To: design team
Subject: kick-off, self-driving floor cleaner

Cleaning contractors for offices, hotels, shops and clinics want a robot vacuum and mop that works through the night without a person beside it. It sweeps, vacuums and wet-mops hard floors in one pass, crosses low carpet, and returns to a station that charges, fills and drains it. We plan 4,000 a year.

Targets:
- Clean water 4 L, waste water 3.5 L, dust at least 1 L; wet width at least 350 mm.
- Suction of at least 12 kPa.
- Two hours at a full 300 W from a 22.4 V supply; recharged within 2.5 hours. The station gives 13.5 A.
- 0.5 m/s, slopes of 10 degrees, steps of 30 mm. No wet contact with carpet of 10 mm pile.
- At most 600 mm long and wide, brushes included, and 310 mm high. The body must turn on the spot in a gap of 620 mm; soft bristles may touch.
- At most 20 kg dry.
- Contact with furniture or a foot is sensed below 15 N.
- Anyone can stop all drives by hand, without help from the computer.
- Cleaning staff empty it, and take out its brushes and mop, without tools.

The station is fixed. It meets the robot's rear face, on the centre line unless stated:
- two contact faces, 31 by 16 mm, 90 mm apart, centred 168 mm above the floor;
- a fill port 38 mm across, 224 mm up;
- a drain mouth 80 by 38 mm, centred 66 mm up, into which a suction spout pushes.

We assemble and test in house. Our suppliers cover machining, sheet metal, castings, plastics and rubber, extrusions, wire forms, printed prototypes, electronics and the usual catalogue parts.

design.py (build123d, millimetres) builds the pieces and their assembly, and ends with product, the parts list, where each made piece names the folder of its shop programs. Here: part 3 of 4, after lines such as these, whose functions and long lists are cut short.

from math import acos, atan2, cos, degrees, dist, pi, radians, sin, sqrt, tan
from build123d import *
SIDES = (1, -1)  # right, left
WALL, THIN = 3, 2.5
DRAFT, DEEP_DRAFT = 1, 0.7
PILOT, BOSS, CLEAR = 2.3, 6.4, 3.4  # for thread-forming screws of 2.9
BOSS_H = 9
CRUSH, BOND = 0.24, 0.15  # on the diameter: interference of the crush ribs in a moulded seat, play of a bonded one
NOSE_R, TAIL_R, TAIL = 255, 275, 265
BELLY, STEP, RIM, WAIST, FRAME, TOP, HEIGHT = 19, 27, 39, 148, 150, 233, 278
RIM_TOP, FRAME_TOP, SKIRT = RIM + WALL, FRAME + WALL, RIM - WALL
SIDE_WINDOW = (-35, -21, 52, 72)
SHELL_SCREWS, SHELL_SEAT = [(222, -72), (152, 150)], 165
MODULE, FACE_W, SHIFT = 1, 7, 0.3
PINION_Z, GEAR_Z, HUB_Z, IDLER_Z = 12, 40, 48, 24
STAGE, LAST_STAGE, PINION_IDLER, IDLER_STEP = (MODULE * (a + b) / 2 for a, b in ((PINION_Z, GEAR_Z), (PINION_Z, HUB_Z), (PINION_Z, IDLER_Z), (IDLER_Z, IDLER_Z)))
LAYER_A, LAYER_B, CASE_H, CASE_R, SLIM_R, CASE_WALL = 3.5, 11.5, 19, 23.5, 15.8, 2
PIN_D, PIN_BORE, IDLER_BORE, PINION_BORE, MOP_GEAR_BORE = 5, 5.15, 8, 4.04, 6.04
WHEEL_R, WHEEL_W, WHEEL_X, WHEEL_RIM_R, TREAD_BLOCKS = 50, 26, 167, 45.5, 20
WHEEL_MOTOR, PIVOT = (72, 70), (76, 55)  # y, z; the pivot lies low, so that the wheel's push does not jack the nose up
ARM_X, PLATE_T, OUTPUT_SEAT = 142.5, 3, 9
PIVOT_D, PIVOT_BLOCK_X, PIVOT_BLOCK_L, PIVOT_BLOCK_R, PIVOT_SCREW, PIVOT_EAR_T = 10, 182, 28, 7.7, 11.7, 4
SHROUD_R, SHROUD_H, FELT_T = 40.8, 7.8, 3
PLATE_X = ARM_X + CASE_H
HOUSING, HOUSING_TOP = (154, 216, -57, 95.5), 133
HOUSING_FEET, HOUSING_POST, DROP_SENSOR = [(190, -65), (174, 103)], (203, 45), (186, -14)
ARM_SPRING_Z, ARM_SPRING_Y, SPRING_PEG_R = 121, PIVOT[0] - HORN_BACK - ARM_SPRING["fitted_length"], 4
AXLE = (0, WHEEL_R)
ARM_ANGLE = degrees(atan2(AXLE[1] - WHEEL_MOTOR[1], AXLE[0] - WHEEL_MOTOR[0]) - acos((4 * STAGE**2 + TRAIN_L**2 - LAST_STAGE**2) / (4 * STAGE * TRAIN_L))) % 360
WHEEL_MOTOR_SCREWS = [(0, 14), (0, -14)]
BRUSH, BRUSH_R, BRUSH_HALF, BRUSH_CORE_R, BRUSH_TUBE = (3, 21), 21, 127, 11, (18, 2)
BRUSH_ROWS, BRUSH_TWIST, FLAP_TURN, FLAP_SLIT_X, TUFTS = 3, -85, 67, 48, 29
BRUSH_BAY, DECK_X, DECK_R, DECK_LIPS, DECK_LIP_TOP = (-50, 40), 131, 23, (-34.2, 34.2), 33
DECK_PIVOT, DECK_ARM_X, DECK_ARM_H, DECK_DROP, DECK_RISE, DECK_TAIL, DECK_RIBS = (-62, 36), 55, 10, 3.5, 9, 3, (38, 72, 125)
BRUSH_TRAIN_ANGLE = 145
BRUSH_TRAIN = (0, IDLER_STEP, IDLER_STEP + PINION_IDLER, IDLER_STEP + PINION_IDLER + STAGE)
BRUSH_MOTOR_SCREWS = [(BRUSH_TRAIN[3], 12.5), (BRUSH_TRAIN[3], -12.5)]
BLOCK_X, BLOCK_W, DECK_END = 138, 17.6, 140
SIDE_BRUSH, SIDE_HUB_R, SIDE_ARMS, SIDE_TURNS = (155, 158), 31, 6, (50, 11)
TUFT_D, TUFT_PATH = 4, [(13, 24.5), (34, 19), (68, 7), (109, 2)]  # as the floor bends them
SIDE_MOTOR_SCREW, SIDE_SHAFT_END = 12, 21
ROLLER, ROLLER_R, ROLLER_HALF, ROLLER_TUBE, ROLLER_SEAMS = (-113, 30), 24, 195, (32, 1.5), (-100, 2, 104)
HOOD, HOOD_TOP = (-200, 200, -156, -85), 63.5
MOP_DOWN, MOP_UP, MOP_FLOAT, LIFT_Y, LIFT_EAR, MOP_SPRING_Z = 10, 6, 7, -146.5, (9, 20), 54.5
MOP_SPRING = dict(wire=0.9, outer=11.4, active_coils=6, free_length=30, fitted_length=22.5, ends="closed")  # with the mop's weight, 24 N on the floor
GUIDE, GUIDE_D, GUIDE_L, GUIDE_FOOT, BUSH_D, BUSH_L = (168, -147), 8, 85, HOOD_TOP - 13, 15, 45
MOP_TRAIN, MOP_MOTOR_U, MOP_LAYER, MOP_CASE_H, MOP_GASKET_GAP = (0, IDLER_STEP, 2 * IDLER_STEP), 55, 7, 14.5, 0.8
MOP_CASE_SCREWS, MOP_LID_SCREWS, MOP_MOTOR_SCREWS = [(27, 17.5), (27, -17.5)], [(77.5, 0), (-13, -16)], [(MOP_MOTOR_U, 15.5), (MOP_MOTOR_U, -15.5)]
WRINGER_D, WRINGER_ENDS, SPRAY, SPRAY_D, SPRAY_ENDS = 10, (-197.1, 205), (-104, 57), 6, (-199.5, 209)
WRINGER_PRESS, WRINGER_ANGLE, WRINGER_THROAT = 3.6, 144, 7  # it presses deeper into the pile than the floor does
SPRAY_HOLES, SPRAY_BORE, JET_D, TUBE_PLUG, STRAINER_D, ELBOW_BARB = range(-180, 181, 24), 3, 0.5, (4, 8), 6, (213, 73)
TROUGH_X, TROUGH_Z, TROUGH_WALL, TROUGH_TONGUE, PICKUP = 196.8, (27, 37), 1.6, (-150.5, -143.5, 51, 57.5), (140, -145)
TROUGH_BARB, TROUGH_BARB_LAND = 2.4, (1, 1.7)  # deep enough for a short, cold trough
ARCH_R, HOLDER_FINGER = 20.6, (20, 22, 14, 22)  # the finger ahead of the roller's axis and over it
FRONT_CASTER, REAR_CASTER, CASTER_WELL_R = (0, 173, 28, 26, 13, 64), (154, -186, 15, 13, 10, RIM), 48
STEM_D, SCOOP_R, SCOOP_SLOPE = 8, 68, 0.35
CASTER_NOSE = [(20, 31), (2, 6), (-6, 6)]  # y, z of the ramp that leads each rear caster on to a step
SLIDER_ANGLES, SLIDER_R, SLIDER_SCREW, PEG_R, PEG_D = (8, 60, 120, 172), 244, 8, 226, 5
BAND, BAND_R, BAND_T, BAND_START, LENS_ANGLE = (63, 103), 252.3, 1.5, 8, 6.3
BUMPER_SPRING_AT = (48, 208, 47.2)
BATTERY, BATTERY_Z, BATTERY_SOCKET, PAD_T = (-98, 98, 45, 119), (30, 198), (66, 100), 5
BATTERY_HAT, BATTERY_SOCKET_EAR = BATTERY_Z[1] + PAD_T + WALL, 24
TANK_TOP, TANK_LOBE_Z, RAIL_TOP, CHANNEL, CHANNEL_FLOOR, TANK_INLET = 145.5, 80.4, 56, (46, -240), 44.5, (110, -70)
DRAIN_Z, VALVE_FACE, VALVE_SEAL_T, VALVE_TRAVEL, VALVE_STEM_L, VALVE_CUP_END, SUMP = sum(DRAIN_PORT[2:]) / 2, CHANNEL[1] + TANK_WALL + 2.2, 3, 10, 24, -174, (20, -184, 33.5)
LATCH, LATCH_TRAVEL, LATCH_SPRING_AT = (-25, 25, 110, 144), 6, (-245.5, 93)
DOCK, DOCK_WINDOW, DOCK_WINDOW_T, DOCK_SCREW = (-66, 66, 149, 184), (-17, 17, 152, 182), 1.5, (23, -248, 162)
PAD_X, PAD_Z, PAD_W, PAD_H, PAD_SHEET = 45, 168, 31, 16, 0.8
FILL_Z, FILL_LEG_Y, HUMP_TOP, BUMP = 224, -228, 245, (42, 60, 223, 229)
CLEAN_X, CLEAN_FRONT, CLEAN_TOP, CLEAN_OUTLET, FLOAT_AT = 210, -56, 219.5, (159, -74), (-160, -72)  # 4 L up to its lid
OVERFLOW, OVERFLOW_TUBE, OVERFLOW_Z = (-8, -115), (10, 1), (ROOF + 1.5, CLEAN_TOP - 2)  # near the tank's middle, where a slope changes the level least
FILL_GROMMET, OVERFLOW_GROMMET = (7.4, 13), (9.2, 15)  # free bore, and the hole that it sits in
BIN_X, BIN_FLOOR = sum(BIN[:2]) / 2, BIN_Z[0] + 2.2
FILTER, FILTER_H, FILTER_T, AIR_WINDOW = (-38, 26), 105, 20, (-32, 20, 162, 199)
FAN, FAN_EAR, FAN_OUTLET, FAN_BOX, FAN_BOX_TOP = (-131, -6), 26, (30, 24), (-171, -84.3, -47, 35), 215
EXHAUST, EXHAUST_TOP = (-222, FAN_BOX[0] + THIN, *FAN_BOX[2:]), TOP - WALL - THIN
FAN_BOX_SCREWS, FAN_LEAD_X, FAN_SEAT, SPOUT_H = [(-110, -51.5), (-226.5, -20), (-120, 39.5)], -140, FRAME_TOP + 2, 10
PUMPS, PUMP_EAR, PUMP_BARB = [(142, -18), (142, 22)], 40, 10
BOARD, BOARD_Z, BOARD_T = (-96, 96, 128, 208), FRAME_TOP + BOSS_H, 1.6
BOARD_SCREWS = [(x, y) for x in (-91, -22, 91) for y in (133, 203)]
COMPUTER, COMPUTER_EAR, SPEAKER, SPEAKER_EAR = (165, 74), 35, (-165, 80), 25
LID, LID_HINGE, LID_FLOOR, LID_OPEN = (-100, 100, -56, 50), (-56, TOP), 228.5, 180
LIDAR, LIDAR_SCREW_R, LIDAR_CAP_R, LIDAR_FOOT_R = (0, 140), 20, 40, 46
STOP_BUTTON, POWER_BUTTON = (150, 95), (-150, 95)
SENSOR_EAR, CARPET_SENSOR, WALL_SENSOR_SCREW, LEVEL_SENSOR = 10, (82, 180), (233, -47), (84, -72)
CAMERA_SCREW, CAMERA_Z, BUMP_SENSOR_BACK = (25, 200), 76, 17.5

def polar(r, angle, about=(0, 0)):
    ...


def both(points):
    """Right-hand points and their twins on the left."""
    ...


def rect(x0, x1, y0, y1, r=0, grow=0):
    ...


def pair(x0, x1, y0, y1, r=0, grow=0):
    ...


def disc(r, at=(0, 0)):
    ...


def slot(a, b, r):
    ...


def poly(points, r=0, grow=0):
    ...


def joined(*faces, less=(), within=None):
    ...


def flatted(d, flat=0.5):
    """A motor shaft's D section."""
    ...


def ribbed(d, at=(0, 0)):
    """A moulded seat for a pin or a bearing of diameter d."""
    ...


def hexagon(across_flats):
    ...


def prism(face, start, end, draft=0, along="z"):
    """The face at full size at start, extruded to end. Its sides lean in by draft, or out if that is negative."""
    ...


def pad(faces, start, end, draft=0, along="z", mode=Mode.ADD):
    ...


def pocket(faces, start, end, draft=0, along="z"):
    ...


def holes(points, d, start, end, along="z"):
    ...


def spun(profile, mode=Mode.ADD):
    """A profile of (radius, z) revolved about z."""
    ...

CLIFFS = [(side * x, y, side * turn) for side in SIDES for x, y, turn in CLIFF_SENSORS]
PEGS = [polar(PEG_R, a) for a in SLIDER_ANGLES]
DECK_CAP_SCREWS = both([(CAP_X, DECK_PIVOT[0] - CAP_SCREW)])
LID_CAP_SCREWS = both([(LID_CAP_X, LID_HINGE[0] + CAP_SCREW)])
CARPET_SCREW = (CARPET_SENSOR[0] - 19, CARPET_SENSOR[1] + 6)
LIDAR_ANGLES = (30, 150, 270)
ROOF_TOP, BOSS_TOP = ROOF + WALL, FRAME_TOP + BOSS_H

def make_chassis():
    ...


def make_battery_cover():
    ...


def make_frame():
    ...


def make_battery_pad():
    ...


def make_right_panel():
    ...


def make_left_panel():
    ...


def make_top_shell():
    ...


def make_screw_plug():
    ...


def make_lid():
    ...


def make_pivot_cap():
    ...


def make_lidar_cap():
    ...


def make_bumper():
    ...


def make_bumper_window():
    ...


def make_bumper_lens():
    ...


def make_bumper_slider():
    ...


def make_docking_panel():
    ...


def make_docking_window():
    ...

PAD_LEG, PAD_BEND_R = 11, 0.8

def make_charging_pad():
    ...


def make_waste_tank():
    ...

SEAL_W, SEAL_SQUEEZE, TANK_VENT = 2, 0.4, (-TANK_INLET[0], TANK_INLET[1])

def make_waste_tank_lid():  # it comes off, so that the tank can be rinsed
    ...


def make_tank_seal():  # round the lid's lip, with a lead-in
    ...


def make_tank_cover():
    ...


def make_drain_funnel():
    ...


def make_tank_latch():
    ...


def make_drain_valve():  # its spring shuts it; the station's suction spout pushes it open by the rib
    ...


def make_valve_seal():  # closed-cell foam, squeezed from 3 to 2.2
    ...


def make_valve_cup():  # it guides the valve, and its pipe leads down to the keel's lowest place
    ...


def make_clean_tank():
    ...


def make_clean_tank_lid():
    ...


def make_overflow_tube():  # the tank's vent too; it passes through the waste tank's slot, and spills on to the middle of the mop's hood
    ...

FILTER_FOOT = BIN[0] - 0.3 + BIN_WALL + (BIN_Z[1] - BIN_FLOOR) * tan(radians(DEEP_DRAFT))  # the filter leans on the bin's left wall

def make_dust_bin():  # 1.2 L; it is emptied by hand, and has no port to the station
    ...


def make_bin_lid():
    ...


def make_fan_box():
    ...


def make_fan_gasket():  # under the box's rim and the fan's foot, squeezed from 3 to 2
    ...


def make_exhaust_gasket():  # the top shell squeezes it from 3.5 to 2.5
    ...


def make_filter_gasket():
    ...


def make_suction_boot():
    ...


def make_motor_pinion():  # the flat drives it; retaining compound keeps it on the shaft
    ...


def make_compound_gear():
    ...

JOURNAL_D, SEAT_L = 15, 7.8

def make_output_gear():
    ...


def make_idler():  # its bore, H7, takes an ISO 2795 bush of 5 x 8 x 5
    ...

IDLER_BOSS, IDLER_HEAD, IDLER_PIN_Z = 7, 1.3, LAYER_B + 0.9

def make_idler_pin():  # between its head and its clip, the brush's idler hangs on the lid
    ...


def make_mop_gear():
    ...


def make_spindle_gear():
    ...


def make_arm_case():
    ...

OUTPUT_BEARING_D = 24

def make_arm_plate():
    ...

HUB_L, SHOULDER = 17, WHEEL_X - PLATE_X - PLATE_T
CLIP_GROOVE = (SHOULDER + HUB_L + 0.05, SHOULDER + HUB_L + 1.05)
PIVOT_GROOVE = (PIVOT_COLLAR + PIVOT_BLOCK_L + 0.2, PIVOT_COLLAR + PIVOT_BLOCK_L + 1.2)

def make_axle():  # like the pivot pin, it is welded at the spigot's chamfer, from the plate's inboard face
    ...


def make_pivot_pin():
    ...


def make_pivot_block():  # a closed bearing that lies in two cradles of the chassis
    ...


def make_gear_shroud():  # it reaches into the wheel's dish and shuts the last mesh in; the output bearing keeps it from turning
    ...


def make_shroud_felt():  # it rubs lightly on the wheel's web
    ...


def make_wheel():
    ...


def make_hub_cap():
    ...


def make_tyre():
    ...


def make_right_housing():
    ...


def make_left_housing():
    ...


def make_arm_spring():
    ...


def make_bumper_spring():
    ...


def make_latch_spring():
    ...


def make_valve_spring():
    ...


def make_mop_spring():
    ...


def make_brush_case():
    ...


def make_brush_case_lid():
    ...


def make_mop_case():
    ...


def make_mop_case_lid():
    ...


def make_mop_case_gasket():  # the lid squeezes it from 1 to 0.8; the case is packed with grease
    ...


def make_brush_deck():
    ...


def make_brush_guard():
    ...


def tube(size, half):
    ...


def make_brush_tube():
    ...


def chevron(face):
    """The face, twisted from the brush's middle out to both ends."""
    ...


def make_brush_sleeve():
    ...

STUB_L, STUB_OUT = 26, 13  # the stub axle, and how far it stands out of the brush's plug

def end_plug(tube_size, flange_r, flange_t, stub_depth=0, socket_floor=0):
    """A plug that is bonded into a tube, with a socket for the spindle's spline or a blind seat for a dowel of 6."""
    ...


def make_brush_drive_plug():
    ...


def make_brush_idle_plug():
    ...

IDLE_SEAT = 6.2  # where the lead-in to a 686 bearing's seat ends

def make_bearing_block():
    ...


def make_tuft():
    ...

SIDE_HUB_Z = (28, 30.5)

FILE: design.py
def make_side_brush_hub():
    low, top = SIDE_HUB_Z
    (r0, z0), (r1, z1) = TUFT_PATH[:2]
    slope = (z1 - z0) / (r1 - r0)
    with BuildPart() as socket:
        pad([rect(r0 - 2.5, r1, -3.6, 3.6), rect(5, r0, -1, 1)], low, 14, 2)
        pocket(rect(SIDE_HUB_R, r1 + 1, -5, 5), low, 14)
        pocket(poly([(0, 0), (0, 19), (r0 - 2, z0 - 2 * slope - 3.6), (r1, z1 - 3.6), (r1, 0)]), -5, 5, along="y")
    with BuildPart() as rib:
        pad(rect(4, SIDE_HUB_R - 1, -1, 1), low, 14, DRAFT)
        pocket(poly([(0, 0), (0, 18), (6, 18.5), (SIDE_HUB_R, low - 1), (SIDE_HUB_R, 0)]), -5, 5, along="y")
    with BuildPart() as coring:  # over each socket
        pad(rect(r0 + 0.5, SIDE_HUB_R - 2, -1.6, 1.6, 1), top, 18, 2)
        pocket(poly([(0, 0), (0, z0 - r0 * slope + 3.4), (r1, z1 + 3.4), (r1, 0)]), -5, 5, along="y")
    turns = [Rot(0, 0, 360 * k / SIDE_ARMS) for k in range(SIDE_ARMS)]
    with BuildPart() as hub:
        spun([(0, top + 4), (5.5, top + 4), (5.7, top), (SIDE_HUB_R - 0.5, top), (SIDE_HUB_R, low), (6, low), (5.6, SIDE_SHAFT_END - 2.5), (0, SIDE_SHAFT_END - 2.5)])
        add([*[t * socket.part for t in turns], *[t * Rot(0, 0, 180 / SIDE_ARMS) * rib.part for t in turns]])
        add([t * hollow for t in turns for hollow in (make_tuft(), coring.part)], mode=Mode.SUBTRACT)
        pocket(flatted(6.1), SIDE_SHAFT_END, low + 0.8)  # the flat carries the torque, the screw only the weight
        pocket(disc(3.1), low + 0.8, top + 4, -2)
        holes([(0, 0)], CLEAR, 10, SIDE_SHAFT_END)
    return hub.part


# Mop


def hood_body(depth):
    return prism(rect(*HOOD, 4, -depth), ROLLER[1], HOOD_TOP - depth, DRAFT)


HOOD_CASE_SCREWS = [(ROLLER[0] + v, ROLLER[1] + u) for u, v in MOP_CASE_SCREWS]
HOOD_BOSS_L = 9
WRINGER = polar(ROLLER_R + WRINGER_D / 2 - WRINGER_PRESS, WRINGER_ANGLE, ROLLER)


def spring_well(grow):
    return prism(disc(MOP_SPRING["outer"] / 2 + 0.6 + grow, (0, LIFT_Y)), MOP_SPRING_Z - grow, HOOD_TOP - grow / 2, -DRAFT)


def make_mop_hood():
    x0, x1, y0, y1 = HOOD
    (roller_y, roller_z), (rod_y, rod_z), roof = ROLLER, WRINGER, HOOD_TOP - THIN
    with BuildPart() as saddles:  # they back the wringer against the roller
        pad(pair(187, 189, rod_y - 8, rod_y + 8), roof, rod_z, DRAFT)
        pocket([disc(WRINGER_D / 2 + 0.1, WRINGER), disc(ROLLER_R + 0.8, ROLLER)], x0, x1, along="x")
    with BuildPart() as hood:
        add(hood_body(0))
        for side in SIDES:  # flat seats for the gear case and the roller's holder
            pad(rect(rod_y - 7.5, roller_y + 23.5, roller_z + 1, HOOD_TOP - 1), side * x1, side * (x1 - 2), along="x")
        add(hood_body(THIN), mode=Mode.SUBTRACT)
        pocket(disc(9, ROLLER), x0 - 1, x0 + 5, along="x")
        pocket(disc(ARCH_R, ROLLER), x1 - 5, x1 + 0.5, along="x")
        # inside
        pad([disc(6.5, p) for p in both([GUIDE])], GUIDE_FOOT - THIN, roof, -DRAFT)
        pocket([ribbed(GUIDE_D, p) for p in both([GUIDE])], GUIDE_FOOT, HOOD_TOP)
        holes(both([GUIDE]), CLEAR, GUIDE_FOOT - THIN, GUIDE_FOOT)
        pad(disc(5.25, PICKUP), HOOD_TOP - 10, roof, -DRAFT)
        pocket(ribbed(STRAINER_D, PICKUP), HOOD_TOP - 10, HOOD_TOP)
        add([spring_well(THIN), saddles.part])
        add(spring_well(0), mode=Mode.SUBTRACT)
        pad(disc(4.6, (0, LIFT_Y)), MOP_SPRING_Z, MOP_SPRING_Z + MOP_SPRING["fitted_length"] - MOP_FLOAT, 0.5)  # it centres the spring, and is the float's upper stop
        holes([(0, LIFT_Y)], 6.4, MOP_SPRING_Z - THIN, HOOD_TOP + 10)
        pad([rect(x - 0.8, x + 0.8, y0 + 2, y0 + 6) for x, in both([(60,), (180,)])], TROUGH_Z[1] + 0.1, roof, -0.5)  # the trough's upper stops
        pad([joined(disc(3.2, (y, z)), rect(y - 3.2, y + 3.2, z, roof + 1)) for y, z in HOOD_CASE_SCREWS], x0 + 2, x0 + HOOD_BOSS_L, along="x")
        holes(HOOD_CASE_SCREWS, PILOT, x0, x0 + HOOD_BOSS_L - 1, "x")
        holes([WRINGER], CLEAR, x0, x0 + 4, "x")
        holes([WRINGER], WRINGER_D + 0.2, x1 - 4, x1, "x")
        throat = Location(ROLLER, WRINGER_ANGLE) * rect(0, ROLLER_R, -WRINGER_THROAT / 2, WRINGER_THROAT / 2)
        pocket(throat, x1 - 4, x1, along="x")  # the wringer's seat opens into the arch by less than the rod's width
        holes([SPRAY], SPRAY_D + BOND, x0, x1, "x")
        for side in SIDES:
            pocket(rect(*TROUGH_TONGUE, 0, 0.2), side * (x1 - 3), side * x1, along="x")
        u0, u1, v0, v1 = HOLDER_FINGER
        pocket(Location(ROLLER) * rect(u0 - 1.6, u1, v0, v1, 0, 0.15), x1 - 3, x1, along="x")
    return hood.part


TROUGH_LIP = ROLLER[0] - ROLLER_R + 0.7


def trough_body(depth):
    return prism(rect(-TROUGH_X, TROUGH_X, HOOD[2] + 3, TROUGH_LIP, 2, -depth), TROUGH_Z[1], TROUGH_Z[0] + depth, DRAFT)


def tongue_profile():
    """In (x, z), from the root up the outer face: ramp, land and lead-in."""
    (_, _, z0, z1), top, x = TROUGH_TONGUE, TROUGH_Z[1], TROUGH_X
    ramp = (x + (z0 - top) * tan(radians(DEEP_DRAFT)), z0 - 0.3)
    return [(x, top), ramp, *[(x + TROUGH_BARB, z0 + dz) for dz in TROUGH_BARB_LAND], (x - 0.3, z1), (x - TROUGH_WALL + 0.3, z1), (x - TROUGH_WALL, top)]


def make_trough():  # as long as the roller, with the comb on its lip; a pull frees its two tongues
    (y0, y1, _, z1), top = TROUGH_TONGUE, TROUGH_Z[1]
    with BuildPart() as tongues:
        pad([poly([(side * u, v) for u, v in tongue_profile()]) for side in SIDES], y0 - 1, y1 + 1, along="y")
        pad(rect(*HOOD[:2], y0, y1), top, z1, DEEP_DRAFT, mode=Mode.INTERSECT)
    with BuildPart() as trough:
        add(trough_body(0))
        add(trough_body(TROUGH_WALL), mode=Mode.SUBTRACT)
        pad([rect(t - 2, t + 2, TROUGH_LIP - TROUGH_WALL, TROUGH_LIP) for t in range(-190, 191, 10)], top, top + THIN)
        add(tongues.part)
    return trough.part


WRINGER_TAP = (7, 10)  # depth of the thread and of its drill


def make_wringer():  # a screw holds its left end; the right one is free to slide in the hood
    start = WRINGER_ENDS[0]
    with BuildPart() as rod:
        pad(disc(WRINGER_D / 2), *WRINGER_ENDS)
        for d, depth in zip((3, 2.5), WRINGER_TAP):
            holes([(0, 0)], d, start, start + depth)
    return rod.part


def make_spray_tube():
    start = SPRAY_ENDS[0]
    with BuildPart() as pipe:
        pad(joined(disc(SPRAY_D / 2), less=[disc(SPRAY_BORE / 2)]), *SPRAY_ENDS)
        holes([(0, 0)], TUBE_PLUG[0], start, start + TUBE_PLUG[1] + 0.5)
        holes([(0, z) for z in SPRAY_HOLES], JET_D, 0, -SPRAY_D, "y")
    return pipe.part


def make_roller_tube():
    return tube(ROLLER_TUBE, ROLLER_HALF - 3)


def make_roller_drive_plug():  # its socket is blind, so that the tube stays dry
    return end_plug(ROLLER_TUBE, 15.8, 2, socket_floor=THIN)


def make_roller_idle_plug():
    with BuildPart() as plug:
        add(end_plug(ROLLER_TUBE, 15.8, WALL, ROLLER_HALF + STUB_L - HOOD[1] - HOLDER_SEAT - 5))
        spun([(13, WALL), (20, WALL), (19.9, WALL + 4.5), (17.6, WALL + 4.5), (17.5, WALL + 2), (13, WALL + 2)])
    return plug.part


HOLDER_L, HOLDER_SEAT, HOLDER_CATCH = 15, 4, -3.1


def make_roller_holder():  # it plugs on to the wringer's end and latches in the hood; a thumb on the hanging arm frees the roller
    eye, (u0, u1, v0, v1) = (WRINGER[0] - ROLLER[0], WRINGER[1] - ROLLER[1]), HOLDER_FINGER
    arm = [rect(14.8, 17.6, 10, 33.5), rect(14.8, 27.8, 31, 33.5), rect(26, 27.8, -8, 33.5), rect(25, 28.4, -9, -3, 1), rect(u0, 27, v1 - THIN, v1), rect(*HOLDER_FINGER)]
    with BuildPart() as holder:
        spun([(17.5, 0), (20, 0), (19.7, 9.5), (13.5, 10.5), (13.3, HOLDER_L), (11.3, HOLDER_L), (10.7, HOLDER_L - 0.6), (10.7, 10.5), (5.3, 10.5), (5.3, HOLDER_SEAT + 5), (IDLE_SEAT, HOLDER_SEAT + 5),
              (IDLE_SEAT, HOLDER_SEAT - 0.4), (6.8, HOLDER_SEAT - 1), (9, HOLDER_SEAT - 1), (9.2, 7.6), (17.2, 7)])
        pocket(ribbed(13), HOLDER_SEAT - 1, HOLDER_SEAT + 5)  # for a 686 bearing
        pocket(ribbed(22), 10.5, HOLDER_L)  # for the cap
        pad(joined(slot(eye, (eye[0] / 2, eye[1] / 2), 7.5), less=[disc(18.5), disc(WRINGER_D / 2 + 0.15, eye)]), 0, 4, 0.5)
        pad(joined(*arm, less=[disc(18.5)]), 0, SEAT_L, 0.5)
        pad(rect(*HOLDER_FINGER), 0, HOLDER_CATCH)
        pad(poly([(u0, HOLDER_CATCH), (u1 + 1.3, HOLDER_CATCH), (u1 + 1.3, HOLDER_CATCH - 0.4), (u0 + 1.2, -7), (u0, -7)]), v0, v1 - WALL, along="y")
        pad([Location((0, 0), a) * rect(18.5, 21.5, -1.5, 1.5) for a in (225, 315)], 0, 8, 2)  # grips
        pocket(Location((0, 0), 200) * rect(14.5, 17, -2.5, 2.5), 9, 11)
    return holder.part


def make_holder_cap():
    with BuildPart() as cap:
        spun([(0, 6), (8, 6), (9.4, 7), (10.6, 7), (11, 4.5), (11, 1.5), (10.6, 0), (9, 0), (8.8, 4), (0, 4)])
    return cap.part


def make_main_board():
    with BuildPart() as board:
        pad(rect(*BOARD, 3), 0, BOARD_T)
        holes(BOARD_SCREWS, 3.2, 0, BOARD_T)
    return board.part

# Bought parts


def pan_screw(d, length, head_d, head_h, point):
    with BuildPart() as screw:
        spun([(0, -length), (d / 2 - point[0], -length), (d / 2, point[1] - length), (d / 2, 0), (head_d / 2, 0), (head_d / 2, head_h * 0.55), (head_d / 3, head_h), (0, head_h)])
        pocket([rect(-d / 2, d / 2, -0.35, 0.35), rect(-0.35, 0.35, -d / 2, d / 2)], head_h, head_h - 1)
    return screw.part


def make_screw():
    return pan_screw(2.9, 9.5, 5.5, 2.4, (1.15, 2.3))


def make_long_screw():
    return pan_screw(2.9, 25, 5.5, 2.4, (1.15, 2.3))


def make_wringer_screw():
    return pan_screw(3, 8, 5.6, 2.4, (0.35, 0.35))


SHOULDER_L = MOP_SPRING["fitted_length"] + THIN


def make_shoulder_screw():
    with BuildPart() as screw:
        spun([(0, 4.5), (5, 4.5), (5, 0), (3, 0), (3, -SHOULDER_L), (2.5, -SHOULDER_L), (2.5, -SHOULDER_L - 9), (2, -SHOULDER_L - 9.5), (0, -SHOULDER_L - 9.5)])
        pocket(hexagon(3), 4.5, 2)
    return screw.part


def make_big_screw():
    return pan_screw(3.9, 13, 7.4, 3.2, (1.55, 3.1))


def make_machine_screw():
    return pan_screw(3, 6, 5.6, 2.4, (0.35, 0.35))


def make_thumb_screw():  # it lets a side brush go by hand
    with BuildPart() as screw:
        spun([(0, -6), (1.15, -6), (1.5, -5.65), (1.5, 0), (3, 0), (3, 5), (6, 5), (6, 7.5), (0, 7.5)])
    return screw.part


def dowel(d, length):
    with BuildPart() as pin:
        pad(disc(d / 2), 0, length)
        chamfer(pin.edges().filter_by(GeomType.CIRCLE), 0.5)
    return pin.part


def make_guide_post():
    with BuildPart() as post:
        add(dowel(GUIDE_D, GUIDE_L))
        holes([(0, 0)], 3, 0, 8)
    return post.part


def ring(bore, outside, width):
    with BuildPart() as part:
        pad(joined(disc(outside / 2), less=[disc(bore / 2)]), 0, width)
    return part.part


def make_clip(groove_d, outside_d, thickness):
    r = groove_d / 2
    with BuildPart() as clip:
        jaw = [(0, 0.83 * r), (0.86 * r, 0.83 * r), (outside_d / 2 + 1, 1.15 * r)]
        pad(joined(disc(outside_d / 2), less=[disc(r), poly([*jaw, *[(x, -y) for x, y in jaw[::-1]]])]), 0, thickness)
    return clip.part


def motor_case(r, length, collar_d, shaft_d, screws, centre=(0, 0)):
    """A motor behind its face at z = 0, with M3 holes and a bore for its shaft."""
    with BuildPart() as case:
        pad(disc(r, centre), 0, -length)
        chamfer(case.edges().sort_by(Axis.Z)[0], 1.5)
        pad(disc(collar_d / 2), 0, 2)
        holes([(0, 0)], shaft_d + 0.1, -12, 2)
        holes(screws, 3, 0, -5)
    return case.part


def motor_shaft(d, length, flat_from, tapped=False):
    with BuildPart() as shaft:
        pad(disc(d / 2), -11.9, flat_from)
        pad(flatted(d), flat_from, length)
        if tapped:
            holes([(0, 0)], 3, length, length - 6)
    return shaft.part


def tapped(points, z=0, depth=-5):
    return [{"male": False, "d": 3, "pitch": 0.5, "from": [x, y, z], "to": [x, y, z + depth]} for x, y in points]


BRUSH_MOTOR_HOLES = [(u - BRUSH_TRAIN[3], v) for u, v in BRUSH_MOTOR_SCREWS]
MOP_MOTOR_HOLES = [(u - MOP_TRAIN[2], v) for u, v in MOP_MOTOR_SCREWS]
SIDE_MOTOR_HOLES = both([(SIDE_MOTOR_SCREW, 0)])


def eared(body, ears, low, top, ear_z=BOSS_H):
    """A unit's case with screw ears that lie on bosses."""
    pad(body, low, top)
    pad([slot(p, (p[0] / 2, p[1] / 2), 3.6) for p in ears], ear_z, ear_z + WALL)
    holes(ears, CLEAR, ear_z, ear_z + WALL)


def make_lift_actuator():
    with BuildPart() as actuator:
        eared(rect(-14, 14, -12.5, 14, 3), both([LIFT_EAR]), 0, 60)
        holes([(0, 0)], 12.1, 0, 40 + MOP_UP)
    return actuator.part


def make_lift_rod():
    with BuildPart() as rod:
        pad(disc(6), 0, 40)
        holes([(0, 0)], 5, 0, 12)
    return rod.part


def caster_stem(caster):
    with BuildPart() as stem:
        spun([(0, -6), (3, -6), (3, -1), (7, -1), (7, 0), (STEM_D / 2, 0), (STEM_D / 2, 18), (3.4, 19), (0, 19)])
    return stem.part


def caster_fork(caster, nose=()):
    """A hood over the wheel, with its axle; the origin lies on the floor under the swivel."""
    _, _, r, width, trail, seat = caster
    hub, half = (-trail, r), width / 2 + 2.3
    with BuildPart() as fork:
        pad(joined(disc(r + 2, hub), less=[poly([(-99, r + r / 3), (-trail - r / 3, r - r / 3), (-trail + r / 3, r - r / 3), (r - trail, r - r / 7), (99, r - r / 7), (99, -9), (-99, -9)])]), -half, half, along="x")
        fillet(fork.edges().filter_by(GeomType.CIRCLE), 2)
        pad(disc(r / 2 + 2), seat - 1.1, r + r / 2)
        if nose:
            pad(poly([*nose, hub, (0, seat - 6.5), (nose[0][0], seat - 6.5)], 1), -half, half, along="x")
        pocket(disc(r + 0.6, hub), -half + 2, half - 2, along="x")
        pad(disc(r / 6, hub), -half - 0.8, half + 0.8, along="x")
        holes([(0, 0)], 6.1, seat, seat - 6.1)
    return fork.part


def caster_wheel(caster):
    r, half = caster[2], caster[3] / 2
    with BuildPart() as wheel:
        pad(disc(r), -half, half)
        fillet(wheel.edges().filter_by(GeomType.CIRCLE), half / 2)
        holes([(0, 0)], r / 3 + 0.1, -half, half)
    return wheel.part


def make_bristle_row():
    step = BRUSH_HALF / (TUFTS + 0.5)
    with BuildPart() as row:
        add(chevron(joined(disc(BRUSH_CORE_R + 1.5), less=[disc(BRUSH_CORE_R)], within=rect(0, 20, -1.6, 1.6))))
        tuft = prism(disc(1.05), BRUSH_CORE_R + 0.7, BRUSH_R - 0.05, along="x")
        add([Pos(0, 0, way * step * (k + 0.5)) * Rot(0, 0, BRUSH_TWIST * step * (k + 0.5) / BRUSH_HALF) * tuft for way in SIDES for k in range(TUFTS)])
    return row.part


def make_roller_sleeve():
    with BuildPart() as sleeve:
        pad(joined(disc(ROLLER_R), less=[disc(ROLLER_TUBE[0] / 2)]), -ROLLER_HALF, ROLLER_HALF)
        fillet(sleeve.edges().filter_by(GeomType.CIRCLE).group_by(SortBy.RADIUS)[-1], 2.5)
        seam = Solid.revolve(Plane.XZ * poly([(ROLLER_R - 1, 0), (ROLLER_R + 1, -1.8), (ROLLER_R + 1, 1.8)]), 360, Axis.Z)
        add([Pos(0, 0, z) * Rot(0, 6, 0) * seam for z in ROLLER_SEAMS], mode=Mode.SUBTRACT)
    return sleeve.part


def make_battery():
    with BuildPart() as pack:
        pad(rect(*BATTERY, 3), *BATTERY_Z)
        pad(Location(BATTERY_SOCKET) * rect(-12, 12, -5, 5, 1), BATTERY_Z[1], BATTERY_Z[1] + 9)  # plug
    return pack.part


def make_battery_socket():  # the pack plugs itself in as it goes up into its bay
    with BuildPart() as socket:
        eared(rect(-17, 17, -8, 8, 4), both([(BATTERY_SOCKET_EAR, 0)]), -7, 14)
        pocket(rect(-12, 12, -5, 5, 1, 0.2), 1.5, -7, -8)
    return socket.part


def make_level_sensor():
    with BuildPart() as sensor:
        pad(rect(-9, 9, -3.5, 3.5, 1), -WALL, 0)
        eared(rect(-10, 10, -4.5, 4.5, 1), [(0, SENSOR_EAR)], 0, 13)
    return sensor.part


def make_ir_sensor():
    with BuildPart() as sensor:
        add(make_level_sensor())
        holes([(-4, 0), (4, 0)], 4.5, -WALL, -1)
    return sensor.part


def make_carpet_sensor():
    with BuildPart() as sensor:
        pad(rect(-12, 12, -8, 8, 1), -WALL, 0)
        eared(rect(-13, 13, -9, 9, 1), [(CARPET_SCREW[0] - CARPET_SENSOR[0], CARPET_SCREW[1] - CARPET_SENSOR[1])], 0, 15)
        pocket(pair(1, 10.5, -6.5, 6.5), -WALL, 0)
    return sensor.part


def make_bump_sensor():
    with BuildPart() as sensor:
        pad(joined(rect(-8, 8, 4.5, 16), less=[rect(-4.8, 4.8, 9, 20)]), 0, 6)
        pad(slot((0, 0), (0, 5), 3.6), 0, WALL)
        holes([(0, 0)], CLEAR, 0, WALL)
    return sensor.part


def make_wall_sensor():
    y0, y1, z0, z1 = SIDE_WINDOW
    with BuildPart() as sensor:
        pad(rect(228, 240.5, y0 - 4, y1), RIM_TOP, z1 + 3)
        pad(rect(*SIDE_WINDOW, 2.5, -0.5), 240, 242, along="x")
        pad(slot(WALL_SENSOR_SCREW, (WALL_SENSOR_SCREW[0], y0), 3.6), RIM_TOP + BOSS_H, RIM_TOP + BOSS_H + WALL)
        holes([WALL_SENSOR_SCREW], CLEAR, RIM_TOP, z1)
    return sensor.part


def make_camera():
    with BuildPart() as camera:
        pad(rect(-45, 45, 0, 24, 8), 8, 32, along="y")
        pad([slot((x, 0), (x, 10), 3.6) for x, in both([CAMERA_SCREW[:1]])], 0, WALL)
        holes(both([(CAMERA_SCREW[0], 0)]), CLEAR, 0, WALL)
        holes([(x, 12) for x in (-28, 0, 28)], 10, 31, 32, "y")
    return camera.part


def make_lidar():
    with BuildPart() as lidar:
        spun([(0, 0), (31, 0), (31, 18), (27, 20), (27, 37), (25, 39), (0, 39)])
        holes([polar(LIDAR_SCREW_R, a) for a in LIDAR_ANGLES], 3, 0, 5)
    return lidar.part


def button(thread_d, cap_r, cap_h):
    with BuildPart() as switch:
        spun([(0, -26), (thread_d / 2, -26), (thread_d / 2, 0), (thread_d / 2 + 3, 0), (thread_d / 2 + 3, cap_h / 2), (cap_r, cap_h / 2 + 0.5), (cap_r, cap_h - 2), (cap_r - 4, cap_h), (0, cap_h)])
    return switch.part


def button_nut(thread_d):
    with BuildPart() as nut:
        pad(joined(hexagon(thread_d + 5), less=[disc(thread_d / 2)]), 0, -4)
    return nut.part


def make_fill_valve():
    with BuildPart() as cup:
        spun([(0, -13), (13, -13), (17, -5), (17, 0), (19, 0), (18.6, 1), (14, 1), (10.5, -7), (7.5, -7), (7.5, -3), (5.5, -3), (4, -6), (0, -6)])
    with BuildPart() as valve:
        add(Rot(90, 0, 0) * cup.part)
        pad([poly([(side * 16, 3.4), (side * 17.6, 3.4), (side * 15.5, 8), (side * 14.5, 8)]) for side in SIDES], -3, 3)  # snap barbs
        pad(disc(4.5, (0, 3)), 12, FILL_LEG_Y + TAIL - 0.7, along="y")
        pad(disc(4.5, (0, FILL_LEG_Y + TAIL - 0.7)), 7.5, -10)
    return valve.part


def make_dock_receiver():
    with BuildPart() as receiver:
        pad(rect(-16, 16, -9, 12, 2), 0, -10)
    return receiver.part


def make_fan():
    with BuildPart() as fan:
        eared(disc(30), [(FAN_EAR, FAN_EAR), (-FAN_EAR, -FAN_EAR)], FAN_SEAT - FRAME_TOP, 36)
        spun([(12, 36), (30, 36), (17, 43), (17, 46), (14, 46)])
        (w, h), low, end = FAN_OUTLET, FAN_SEAT - FRAME_TOP, FAN_BOX[0] - FAN[0] - 4
        pad(rect(-w / 2, w / 2, low, low + h - 0.1), 0, end, along="x")
        pocket(rect(-w / 2, w / 2, low, low + h, 0, -2.5), -20, end, along="x")
    return fan.part


def make_filter():  # it stands on its lower left edge, with the clean side toward -x
    with BuildPart() as element:
        pad(rect(*FILTER, 0, FILTER_H), 0, FILTER_T, along="x")
        for face, depth in ((0, 3), (FILTER_T, -1)):
            pocket(rect(*FILTER, 0, FILTER_H, 0, -4), face, face + depth, along="x")
        pocket([rect(y, y + 1.6, 5, FILTER_H - 5) for y in range(FILTER[0] + 5, FILTER[1] - 5, 4)], 3, FILTER_T - 4, along="x")
    return element.part


PUMP_H, BARB_L = 40, 10


def hose_barb(at, foot):
    """A barbed spout with the spring clip that holds the hose on it."""
    with BuildPart() as barb:
        spun([(1.7, 0), (2.5, 0), (2.5, 1), (4.4, 1), (4.4, 5), (2.5, 5), (2.5, 6), (3, 6), (2.2, BARB_L), (1.7, BARB_L)])
    return Pos(*at, foot) * barb.part


def make_pump():
    with BuildPart() as pump:
        eared(rect(-34, 34, -17, 17, 3), both([(PUMP_EAR, 0)]), 0, BOSS_H + WALL)
        pad(disc(15, (0, 15)), -34, 0, along="x")
        pad(rect(0, 34, -17, 17, 3), 0, PUMP_H - BARB_L)
        add([hose_barb((17, y), PUMP_H - BARB_L) for y in (PUMP_BARB, -PUMP_BARB)])
    return pump.part


def make_spray_elbow():  # its collet grips the tube; the origin is the tube's end
    x = ELBOW_BARB[0] - SPRAY_ENDS[1]
    with BuildPart() as elbow:
        pad(disc(5), -8.5, x + 3.5, along="x")
        pad(disc(3.3, (x, 0)), 0, ELBOW_BARB[1] - SPRAY[1] - BARB_L)
        add(hose_barb((x, 0), ELBOW_BARB[1] - SPRAY[1] - BARB_L))
        holes([(0, 0)], SPRAY_D - 0.04, -8.5, 0, "x")
        holes([(0, 0)], 3.2, 0, x + 1.7, "x")
        holes([(x, 0)], 3.4, 0, 20)
    return elbow.part


def make_inlet_valve():  # the origin lies on the lid
    with BuildPart() as valve:
        spun([(3.5, 1.6), (7, 1.6), (8.5, 0), (6, 0), (6, -THIN), (6.6, -THIN), (5, -5), (1, -13), (0, -13), (0, -11.5), (3.5, -4)])
    return valve.part


def make_tank_vent():
    with BuildPart() as vent:
        spun([(0, 0.6), (7.2, 0.6), (7.5, 0), (6, 0), (6, -THIN), (6.5, -THIN), (5.5, -5), (4.5, -5), (4.5, -0.4), (0, -0.4)])
    return vent.part


def make_grommet(bore, hole):
    r, seat = bore / 2, hole / 2
    with BuildPart() as grommet:
        spun([(r + 0.8, 1.5), (seat + 2, 1.5), (seat + 2, 0), (seat, 0), (seat, -THIN), (seat + 0.7, -THIN), (seat - 0.2, -4.5), (r, -4.5), (r, 0)])
    return grommet.part


STRAINER_L = 33  # up to its collar


def make_strainer():
    with BuildPart() as strainer:
        r = STRAINER_D / 2
        spun([(2, 0), (r, 0), (r, STRAINER_L), (r + 1.5, STRAINER_L), (r + 1.5, STRAINER_L + 1.5), (r, STRAINER_L + 1.5), (r, 44), (2, 44)])
    return strainer.part


DIP_ELBOW_Z, DIP_ELBOW_L = CLEAN_TOP + THIN + 3.5, 14


def make_dip_tube():  # it draws from 1.5 over the tank's floor; the top shell keeps it down
    r, foot = STRAINER_D / 2, FRAME_TOP + THIN + 1.5 - DIP_ELBOW_Z
    with BuildPart() as pipe:
        spun([(0, foot), (r, foot), (r, -3.5), (4.5, -3.5), (4.5, 3.5), (0, 3.5)])
        pad(disc(2.5), 0, DIP_ELBOW_L, along="y")
        pad(disc(3), DIP_ELBOW_L - 4, DIP_ELBOW_L, 10, "y")  # barb
        holes([(0, 0)], 3.4, foot, 2)
        holes([(0, 0)], 3.2, 0, DIP_ELBOW_L, "y")
    return pipe.part


FLOAT_THREAD_L = 8


def make_float_switch():  # its collar and seal lie under the lid; one float says full, the other empty
    floats = [p for top in (-7, -46) for p in ((4, top), (9, top), (9, top - 13), (4, top - 13))]
    with BuildPart() as switch:
        spun([(0, FLOAT_THREAD_L), (4, FLOAT_THREAD_L), (4, 0), (7, 0), (7, -3), (4, -3), *floats, (4, -62), (0, -62)])
    return switch.part


USB_SOCKETS = [(148, 56), (148, 68)]


def make_computer():
    with BuildPart() as computer:
        eared(rect(-29, 29, -26, 26, 3), both([(COMPUTER_EAR, 0)]), 0, 24)
        pocket([rect(x, x + 3, -27, 27) for x in range(-2, 26, 6)], 16, 24)
        pocket([Location((x - COMPUTER[0], y - COMPUTER[1])) * rect(-6.5, 6.5, -3, 3, 1) for x, y in USB_SOCKETS], 18, 24)
    return computer.part


def make_speaker():
    with BuildPart() as speaker:
        eared(disc(20), both([(SPEAKER_EAR, 0)]), 0, 16)
        spun([(0, 11), (17, 16), (0, 16)], Mode.SUBTRACT)
    return speaker.part


# Places


def across(side, x, at, turn=0):
    """On an axis across the robot: z points outboard from x, and the piece's x points at turn in the y-z plane."""
    return Plane((side * x, *at), x_dir=(0, *polar(1, turn)), z_dir=(side, 0, 0)).location


def forward(x, y, z, way=1):
    return Plane((x, y, z), x_dir=(1, 0, 0), z_dir=(0, way, 0)).location


def meshed(turn, toward, count, other):
    """The turn of the gear that lies in the direction toward, and meshes with one that stands at turn."""
    return toward + 180 + (180 + (toward - turn) * count) / other


def down(points, z):
    return [Pos(p[0], p[1], z) for p in points]


FLIP = Rot(180, 0, 0)


def up(points, z):
    return [place * FLIP for place in down(points, z)]


ARM_TRAIN = [polar(k * STAGE, ARM_ANGLE, WHEEL_MOTOR) for k in range(3)]
ARM_TURNS, SHROUD_TURN = [ARM_ANGLE], degrees(atan2(ARM_TRAIN[2][1] - AXLE[1], ARM_TRAIN[2][0] - AXLE[0]))
for toward, count in ((ARM_ANGLE, GEAR_Z), (ARM_ANGLE, GEAR_Z), (SHROUD_TURN + 180, HUB_Z)):
    ARM_TURNS.append(meshed(ARM_TURNS[-1], toward, PINION_Z, count))
BRUSH_AXES, BRUSH_TURNS = [polar(u, BRUSH_TRAIN_ANGLE, BRUSH) for u in BRUSH_TRAIN], [270]
for count, other in ((IDLER_Z, IDLER_Z), (IDLER_Z, PINION_Z), (GEAR_Z, PINION_Z)):
    BRUSH_TURNS.append(meshed(BRUSH_TURNS[-1], BRUSH_TRAIN_ANGLE, count, other))
MOP_AXES, MOP_TURNS = [polar(u, 90, ROLLER) for u in MOP_TRAIN], [90]
for _ in range(2):
    MOP_TURNS.append(meshed(MOP_TURNS[-1], 90, IDLER_Z, IDLER_Z))
CASTERS = [FRONT_CASTER, *both([REAR_CASTER])]
HORN_X, MOP_X = PLATE_X + PLATE_T / 2, HOOD[1]
MOP_LID_Z, LIFT_ROD_Z = MOP_CASE_H + MOP_GASKET_GAP, MOP_SPRING_Z + MOP_SPRING["fitted_length"]

if __name__ == "__main__":
    arms = [across(s, ARM_X, WHEEL_MOTOR, ARM_ANGLE) for s in SIDES]
    brush_case, mop_case = across(-1, DECK_X, BRUSH, BRUSH_TRAIN_ANGLE), across(-1, MOP_X, ROLLER, 90)
    side_brushes = [Location((*p, 0), turn) for p, turn in zip(both([SIDE_BRUSH]), SIDE_TURNS)]
    wheel_bearings = [across(s, WHEEL_X + z, AXLE) for s in SIDES for z in (0, HUB_L - 7)]
    spindle_bearings = [brush_case * Pos(0, 0, LAYER_B - 5.5), mop_case * Pos(0, 0, MOP_LAYER - 5.5)]
    idle_bearings = [across(1, BLOCK_X, BRUSH), across(1, MOP_X + HOLDER_SEAT, ROLLER)]
    ir_places = [*[Location((x, y, RIM_TOP), turn) for x, y, turn in CLIFFS], *down(both([DROP_SENSOR]), HOUSING_TOP)]
    level_place = Pos(*LEVEL_SENSOR, FRAME_TOP)
    buttons, on_bosses = down([STOP_BUTTON, POWER_BUTTON], TOP), BOSS_H + WALL
    dock_face, window_z = -TAIL - 0.5, sum(DOCK_WINDOW[2:]) / 2

    screw, big_screw, machine_screw, wringer_screw, thumb_screw = make_screw(), make_big_screw(), make_machine_screw(), make_wringer_screw(), make_thumb_screw()
    pinion, compound_gear, output_gear, idler, spindle_gear = make_motor_pinion(), make_compound_gear(), make_output_gear(), make_idler(), make_spindle_gear()
    arm_case, arm_plate, axle, pivot_pin, wheel, tyre, clip = make_arm_case(), make_arm_plate(), make_axle(), make_pivot_pin(), make_wheel(), make_tyre(), make_clip(7, 14, 0.9)
    arm_spring, bumper_spring, slider, lens, contact = make_arm_spring(), make_bumper_spring(), make_bumper_slider(), make_bumper_lens(), make_charging_pad()
    hub, tuft, bristle_row, pivot_cap, plug = make_side_brush_hub(), make_tuft(), make_bristle_row(), make_pivot_cap(), make_screw_plug()
    hub_cap, idler_bush, guide_bush = make_hub_cap(), ring(PIN_D + 0.05, IDLER_BORE + 0.025, 5), ring(GUIDE_D + 0.04, BUSH_D, BUSH_L)
    pivot_block, shroud, felt, long_screw = make_pivot_block(), make_gear_shroud(), make_shroud_felt(), make_long_screw()
    inner_6802, outer_6802 = ring(JOURNAL_D, 17.9, 5), ring(18.4, OUTPUT_BEARING_D, 5)
    ir_sensor, bump_sensor, pump = make_ir_sensor(), make_bump_sensor(), make_pump()
    wheel_motor, wheel_rotor = motor_case(21, 34, 16, 4, WHEEL_MOTOR_SCREWS), motor_shaft(4, LAYER_A + FACE_W, LAYER_A)
    side_motor, side_shaft = motor_case(16, 62, 10, 6, SIDE_MOTOR_HOLES), motor_shaft(6, RIM_TOP - SIDE_SHAFT_END, 7, True)
    rear_stem, rear_fork, rear_wheel = caster_stem(REAR_CASTER), caster_fork(REAR_CASTER, CASTER_NOSE), caster_wheel(REAR_CASTER)
    long_dowel, short_dowel, output_dowel, stub_dowel, guide_post = dowel(PIN_D, 24), dowel(PIN_D, 12), dowel(8, 28), dowel(6, STUB_L), make_guide_post()
    inner_608, outer_608, inner_6800, outer_6800, inner_686, outer_686 = ring(8, 12.5, 7), ring(13.1, 22, 7), ring(10, 12.9, 5), ring(13.4, 19, 5), ring(6, 8.2, 5), ring(8.7, 13, 5)

    assembly = Compound(children=[
        Location() * make_chassis(),  # Chassis-1
        Location() * make_battery_cover(),  # Battery cover-1
        Location() * make_frame(),  # Upper frame-1
        Location() * make_top_shell(),  # Top shell-1
        Location() * make_right_panel(),  # Right side panel-1
        Location() * make_left_panel(),  # Left side panel-1
        *[place * plug for place in down(both(SHELL_SCREWS), TOP)],  # Screw plug
        Location() * make_lid(),  # Lid-1
        Pos(*LIDAR, TOP) * make_lidar_cap(),  # Lidar cap-1
        *[Location((x, *DECK_PIVOT), 180) * pivot_cap for x, _ in DECK_CAP_SCREWS],  # Pivot cap
        *[Pos(x, *LID_HINGE) * pivot_cap for x, _ in LID_CAP_SCREWS],  # Pivot cap
        Location() * make_bumper(),  # Bumper-1
        Location() * make_bumper_window(),  # Bumper window-1
        *[Location((*polar(BAND_R, a), sum(BAND) / 2), a) * lens for a in (LENS_ANGLE, 180 - LENS_ANGLE)],  # Bumper lens
        *[Location((*p, RIM_TOP), a) * slider for p, a in zip(PEGS, SLIDER_ANGLES)],  # Bumper slider
        *[forward(*p) * bumper_spring for p in both([BUMPER_SPRING_AT])],  # Bumper spring
        Location() * make_docking_panel(),  # Docking panel-1
        forward(0, dock_face, window_z) * make_docking_window(),  # Docking window-1
        *[forward(x, dock_face - PAD_SHEET - PAD_BEND_R, PAD_Z, -1) * contact for x, in both([(PAD_X,)])],  # Charging pad
        Location() * make_waste_tank(),  # Waste tank-1
        Location() * make_waste_tank_lid(),  # Waste tank lid-1
        Location() * make_tank_seal(),  # Tank seal-1
        Pos(*TANK_INLET, TANK_TOP + THIN) * make_inlet_valve(),  # Inlet valve-1
        Pos(*TANK_VENT, TANK_TOP + THIN) * make_tank_vent(),  # Tank vent-1
        Location() * make_tank_cover(),  # Tank cover-1
        Location() * make_drain_funnel(),  # Drain funnel-1
        Location() * make_tank_latch(),  # Tank latch-1
        Pos(0, *LATCH_SPRING_AT) * make_latch_spring(),  # Latch spring-1
        Location() * make_drain_valve(),  # Drain valve-1
        forward(0, VALVE_FACE, DRAIN_Z, -1) * make_valve_seal(),  # Valve seal-1
        forward(0, VALVE_FACE + THIN, DRAIN_Z) * make_valve_spring(),  # Valve spring-1
        Location() * make_valve_cup(),  # Valve cup-1
        Location() * make_clean_tank(),  # Clean tank-1
        Location() * make_clean_tank_lid(),  # Clean tank lid-1
        Pos(0, FILL_LEG_Y, CLEAN_TOP + THIN) * make_grommet(*FILL_GROMMET),  # Fill grommet-1
        Pos(*OVERFLOW, FRAME_TOP + THIN) * make_grommet(*OVERFLOW_GROMMET),  # Overflow grommet-1
        Pos(*OVERFLOW, sum(OVERFLOW_Z) / 2) * make_overflow_tube(),  # Overflow tube-1
        Location() * make_dust_bin(),  # Dust bin-1
        Location() * make_bin_lid(),  # Bin lid-1
        Pos(FILTER_FOOT, 0, BIN_FLOOR) * Rot(0, -DEEP_DRAFT, 0) * make_filter(),  # Filter-1
        Location() * make_fan_box(),  # Fan box-1
        Pos(FAN_BOX[1], 0, FAN_SEAT) * Rot(0, -DEEP_DRAFT, 0) * across(1, 0, (sum(AIR_WINDOW[:2]) / 2, sum(AIR_WINDOW[2:]) / 2 - FAN_SEAT)) * make_filter_gasket(),  # Filter gasket-1
        Pos(*FAN, FRAME_TOP) * make_fan_gasket(),  # Fan gasket-1
        Pos(sum(EXHAUST[:2]) / 2, sum(EXHAUST[2:]) / 2, EXHAUST_TOP) * make_exhaust_gasket(),  # Exhaust gasket-1
        Pos(*FAN, FRAME_TOP) * make_fan(),  # Suction fan-1
        Location() * make_suction_boot(),  # Suction boot-1
        Location() * make_right_housing(),  # Right wheel housing-1
        Location() * make_left_housing(),  # Left wheel housing-1
        *[arm * arm_case for arm in arms],  # Arm case
        *[across(1, x - PLATE_T / 2, PIVOT) * arm_plate for x, in both([(HORN_X,)])],  # Arm plate
        *[across(s, PLATE_X + PLATE_T, AXLE) * axle for s in SIDES],  # Axle
        *[across(s, PLATE_X + PLATE_T, PIVOT) * pivot_pin for s in SIDES],  # Pivot pin
        *[Pos(s * PIVOT_BLOCK_X, *PIVOT) * pivot_block for s in SIDES],  # Pivot block
        *[across(s, PLATE_X + PLATE_T + PIVOT_GROOVE[0] + 0.05, PIVOT) * clip for s in SIDES],  # Pivot clip
        *[across(s, PLATE_X + PLATE_T, AXLE, SHROUD_TURN) * shroud for s in SIDES],  # Gear shroud
        *[across(s, PLATE_X + PLATE_T + SHROUD_H, AXLE) * felt for s in SIDES],  # Shroud felt
        *[across(s, PLATE_X, ARM_TRAIN[2]) * inner_6802 for s in SIDES],  # Output bearing inner ring
        *[across(s, PLATE_X, ARM_TRAIN[2]) * outer_6802 for s in SIDES],  # Output bearing outer ring
        *[forward(s * HORN_X, ARM_SPRING_Y, ARM_SPRING_Z) * arm_spring for s in SIDES],  # Arm spring
        *[arm * wheel_motor for arm in arms],  # Wheel motor
        *[arm * wheel_rotor for arm in arms],  # Wheel motor rotor
        *[arm * Pos(0, 0, LAYER_A) * pinion for arm in arms],  # Motor pinion
        *[across(s, ARM_X + LAYER_A, ARM_TRAIN[1], ARM_TURNS[1]) * compound_gear for s in SIDES],  # Compound gear
        *[across(s, ARM_X + LAYER_B, ARM_TRAIN[2], ARM_TURNS[2]) * output_gear for s in SIDES],  # Output gear
        *[arm * Pos(STAGE, 0, -WALL) * long_dowel for arm in arms],  # Long dowel
        *[arm * Pos(2 * STAGE, 0, -OUTPUT_SEAT) * output_dowel for arm in arms],  # Output dowel
        *[across(s, WHEEL_X, AXLE, ARM_TURNS[3]) * wheel for s in SIDES],  # Wheel
        *[across(s, WHEEL_X, AXLE) * tyre for s in SIDES],  # Tyre
        *[across(s, WHEEL_X + HUB_L, AXLE) * hub_cap for s in SIDES],  # Hub cap
        *[place * inner_608 for place in wheel_bearings],  # Wheel bearing inner ring
        *[place * outer_608 for place in wheel_bearings],  # Wheel bearing outer ring
        *[across(s, PLATE_X + PLATE_T + CLIP_GROOVE[0] + 0.05, AXLE) * clip for s in SIDES],  # Axle clip
        Location() * make_brush_deck(),  # Brush deck-1
        Location() * make_brush_guard(),  # Brush guard-1
        brush_case * make_brush_case(),  # Brush gear case-1
        brush_case * Pos(0, 0, CASE_H) * make_brush_case_lid(),  # Brush gear lid-1
        brush_case * Pos(BRUSH_TRAIN[3], 0) * motor_case(17.9, 57, 13, 4, BRUSH_MOTOR_HOLES),  # Brush motor-1
        across(-1, DECK_X, BRUSH_AXES[3], BRUSH_TURNS[3]) * motor_shaft(4, LAYER_A + FACE_W, LAYER_A),  # Brush motor rotor-1
        across(-1, DECK_X + LAYER_A, BRUSH_AXES[3], BRUSH_TURNS[3]) * pinion,  # Motor pinion-3
        across(-1, DECK_X + LAYER_A, BRUSH_AXES[2], BRUSH_TURNS[2]) * compound_gear,  # Compound gear-3
        across(-1, DECK_X + LAYER_B, BRUSH_AXES[1], BRUSH_TURNS[1]) * idler,  # Idler-1
        across(-1, DECK_X + LAYER_B + 1, BRUSH_AXES[1]) * idler_bush,  # Idler bush-1
        across(-1, DECK_X + LAYER_B, BRUSH, BRUSH_TURNS[0]) * spindle_gear,  # Spindle gear-1
        brush_case * Pos(BRUSH_TRAIN[2], 0, -0.5) * long_dowel,  # Long dowel-3
        brush_case * Pos(0, 0, LAYER_B) * short_dowel,  # Short dowel-1
        brush_case * Pos(BRUSH_TRAIN[1], 0, IDLER_PIN_Z) * make_idler_pin(),  # Idler pin-1
        brush_case * Pos(BRUSH_TRAIN[1], 0, CASE_H + IDLER_BOSS + 0.05) * Rot(0, 0, 90) * make_clip(4, 9, 0.7),  # Idler clip-1
        across(1, 0, BRUSH) * make_brush_tube(),  # Brush tube-1
        across(1, 0, BRUSH, BRUSH_TURNS[0]) * make_brush_sleeve(),  # Brush sleeve-1

        *[across(1, 0, BRUSH, BRUSH_TURNS[0] + 360 * k / BRUSH_ROWS) * bristle_row for k in range(BRUSH_ROWS)],  # Bristle row
        across(-1, BRUSH_HALF, BRUSH, BRUSH_TURNS[0]) * make_brush_drive_plug(),  # Brush drive plug-1
        across(1, BRUSH_HALF, BRUSH) * make_brush_idle_plug(),  # Brush idle plug-1
        *[place * Pos(0, 0, 5 - STUB_L) * stub_dowel for place in idle_bearings],  # Stub dowel
        idle_bearings[0] * make_bearing_block(),  # Bearing block-1
        *[place * inner_6800 for place in spindle_bearings],  # Spindle bearing inner ring
        *[place * outer_6800 for place in spindle_bearings],  # Spindle bearing outer ring
        *[place * inner_686 for place in idle_bearings],  # Idle bearing inner ring
        *[place * outer_686 for place in idle_bearings],  # Idle bearing outer ring
        *[place * side_motor for place in up(both([SIDE_BRUSH]), RIM_TOP)],  # Side brush motor
        *[place * Pos(0, 0, RIM_TOP) * FLIP * side_shaft for place in side_brushes],  # Side brush motor shaft
        *[place * hub for place in side_brushes],  # Side brush hub
        *[place * Rot(0, 0, 360 * k / SIDE_ARMS) * tuft for place in side_brushes for k in range(SIDE_ARMS)],  # Bristle tuft
        Location() * make_mop_hood(),  # Mop hood-1
        Location() * make_trough(),  # Trough-1
        across(1, 0, WRINGER) * make_wringer(),  # Wringer-1
        across(1, 0, SPRAY, -20) * make_spray_tube(),  # Spray tube-1
        across(1, SPRAY_ENDS[0], SPRAY) * dowel(*TUBE_PLUG),  # Tube plug-1
        Pos(SPRAY_ENDS[1], *SPRAY) * make_spray_elbow(),  # Spray elbow-1
        across(-1, MOP_X, WRINGER) * wringer_screw,  # Wringer screw-1
        *[place * guide_bush for place in down(both([GUIDE]), ROOF_TOP)],  # Guide bush
        Pos(0, LIFT_Y, MOP_SPRING_Z) * make_mop_spring(),  # Mop spring-1
        *[place * guide_post for place in down(both([GUIDE]), GUIDE_FOOT)],  # Guide post
        *[place * wringer_screw for place in up(both([GUIDE]), GUIDE_FOOT - THIN)],  # Post screw
        Pos(0, LIFT_Y, ROOF_TOP) * make_lift_actuator(),  # Lift actuator-1
        Pos(0, LIFT_Y, LIFT_ROD_Z) * make_lift_rod(),  # Lift actuator rod-1
        mop_case * make_mop_case(),  # Mop gear case-1
        mop_case * Pos(0, 0, MOP_CASE_H - 0.1) * make_mop_case_gasket(),  # Mop case gasket-1
        mop_case * Pos(0, 0, MOP_LID_Z) * make_mop_case_lid(),  # Mop gear lid-1
        mop_case * Pos(MOP_TRAIN[2], 0) * motor_case(18.5, 68, 13, 6, MOP_MOTOR_HOLES, (MOP_MOTOR_U - MOP_TRAIN[2], 0)),  # Mop motor-1
        across(-1, MOP_X, MOP_AXES[2], MOP_TURNS[2]) * motor_shaft(6, MOP_LAYER + FACE_W, MOP_LAYER),  # Mop motor shaft-1
        across(-1, MOP_X + MOP_LAYER, MOP_AXES[2], MOP_TURNS[2]) * make_mop_gear(),  # Mop motor gear-1
        across(-1, MOP_X + MOP_LAYER, MOP_AXES[1], MOP_TURNS[1]) * idler,  # Idler-2
        across(-1, MOP_X + MOP_LAYER + 1, MOP_AXES[1]) * idler_bush,  # Idler bush-2
        across(-1, MOP_X + MOP_LAYER, ROLLER, MOP_TURNS[0]) * spindle_gear,  # Spindle gear-2
        mop_case * Pos(0, 0, MOP_LAYER) * dowel(PIN_D, 14),  # Spindle dowel-1
        mop_case * Pos(MOP_TRAIN[1], 0, 1) * dowel(PIN_D, 18),  # Idler dowel-1
        across(1, 0, ROLLER) * make_roller_tube(),  # Roller tube-1
        across(1, 0, ROLLER) * make_roller_sleeve(),  # Roller sleeve-1
        across(-1, ROLLER_HALF - WALL, ROLLER, MOP_TURNS[0]) * make_roller_drive_plug(),  # Roller drive plug-1
        across(1, ROLLER_HALF - WALL, ROLLER) * make_roller_idle_plug(),  # Roller idle plug-1
        across(1, MOP_X, ROLLER) * make_roller_holder(),  # Roller holder-1
        across(1, MOP_X + HOLDER_SEAT + 6.5, ROLLER) * make_holder_cap(),  # Holder cap-1
        Pos(*FRONT_CASTER[:2], FRONT_CASTER[5]) * caster_stem(FRONT_CASTER),  # Front caster stem-1
        Pos(*FRONT_CASTER[:2]) * caster_fork(FRONT_CASTER),  # Front caster fork-1
        across(1, 0, (FRONT_CASTER[1] - FRONT_CASTER[4], FRONT_CASTER[2])) * caster_wheel(FRONT_CASTER),  # Front caster wheel-1
        *[Pos(x, y, seat) * rear_stem for x, y, *_, seat in CASTERS[1:]],  # Rear caster stem
        *[Pos(x, y) * rear_fork for x, y, *_ in CASTERS[1:]],  # Rear caster fork
        *[across(1, x, (y - trail, r)) * rear_wheel for x, y, r, _, trail, _ in CASTERS[1:]],  # Rear caster wheel
        Location() * make_battery(),  # Battery-1
        Pos(*BATTERY_SOCKET, BATTERY_HAT) * make_battery_socket(),  # Battery socket-1
        Pos(0, sum(BATTERY[2:]) / 2, BATTERY_Z[1] + PAD_T) * FLIP * make_battery_pad(),  # Battery pad-1
        Pos(0, 0, BOARD_Z) * make_main_board(),  # Main board-1
        Pos(*COMPUTER, FRAME_TOP) * make_computer(),  # Navigation computer-1
        Pos(*SPEAKER, FRAME_TOP) * make_speaker(),  # Speaker-1
        Pos(*LIDAR, TOP) * make_lidar(),  # Lidar-1
        Pos(0, CAMERA_SCREW[1], CAMERA_Z) * make_camera(),  # Depth camera-1
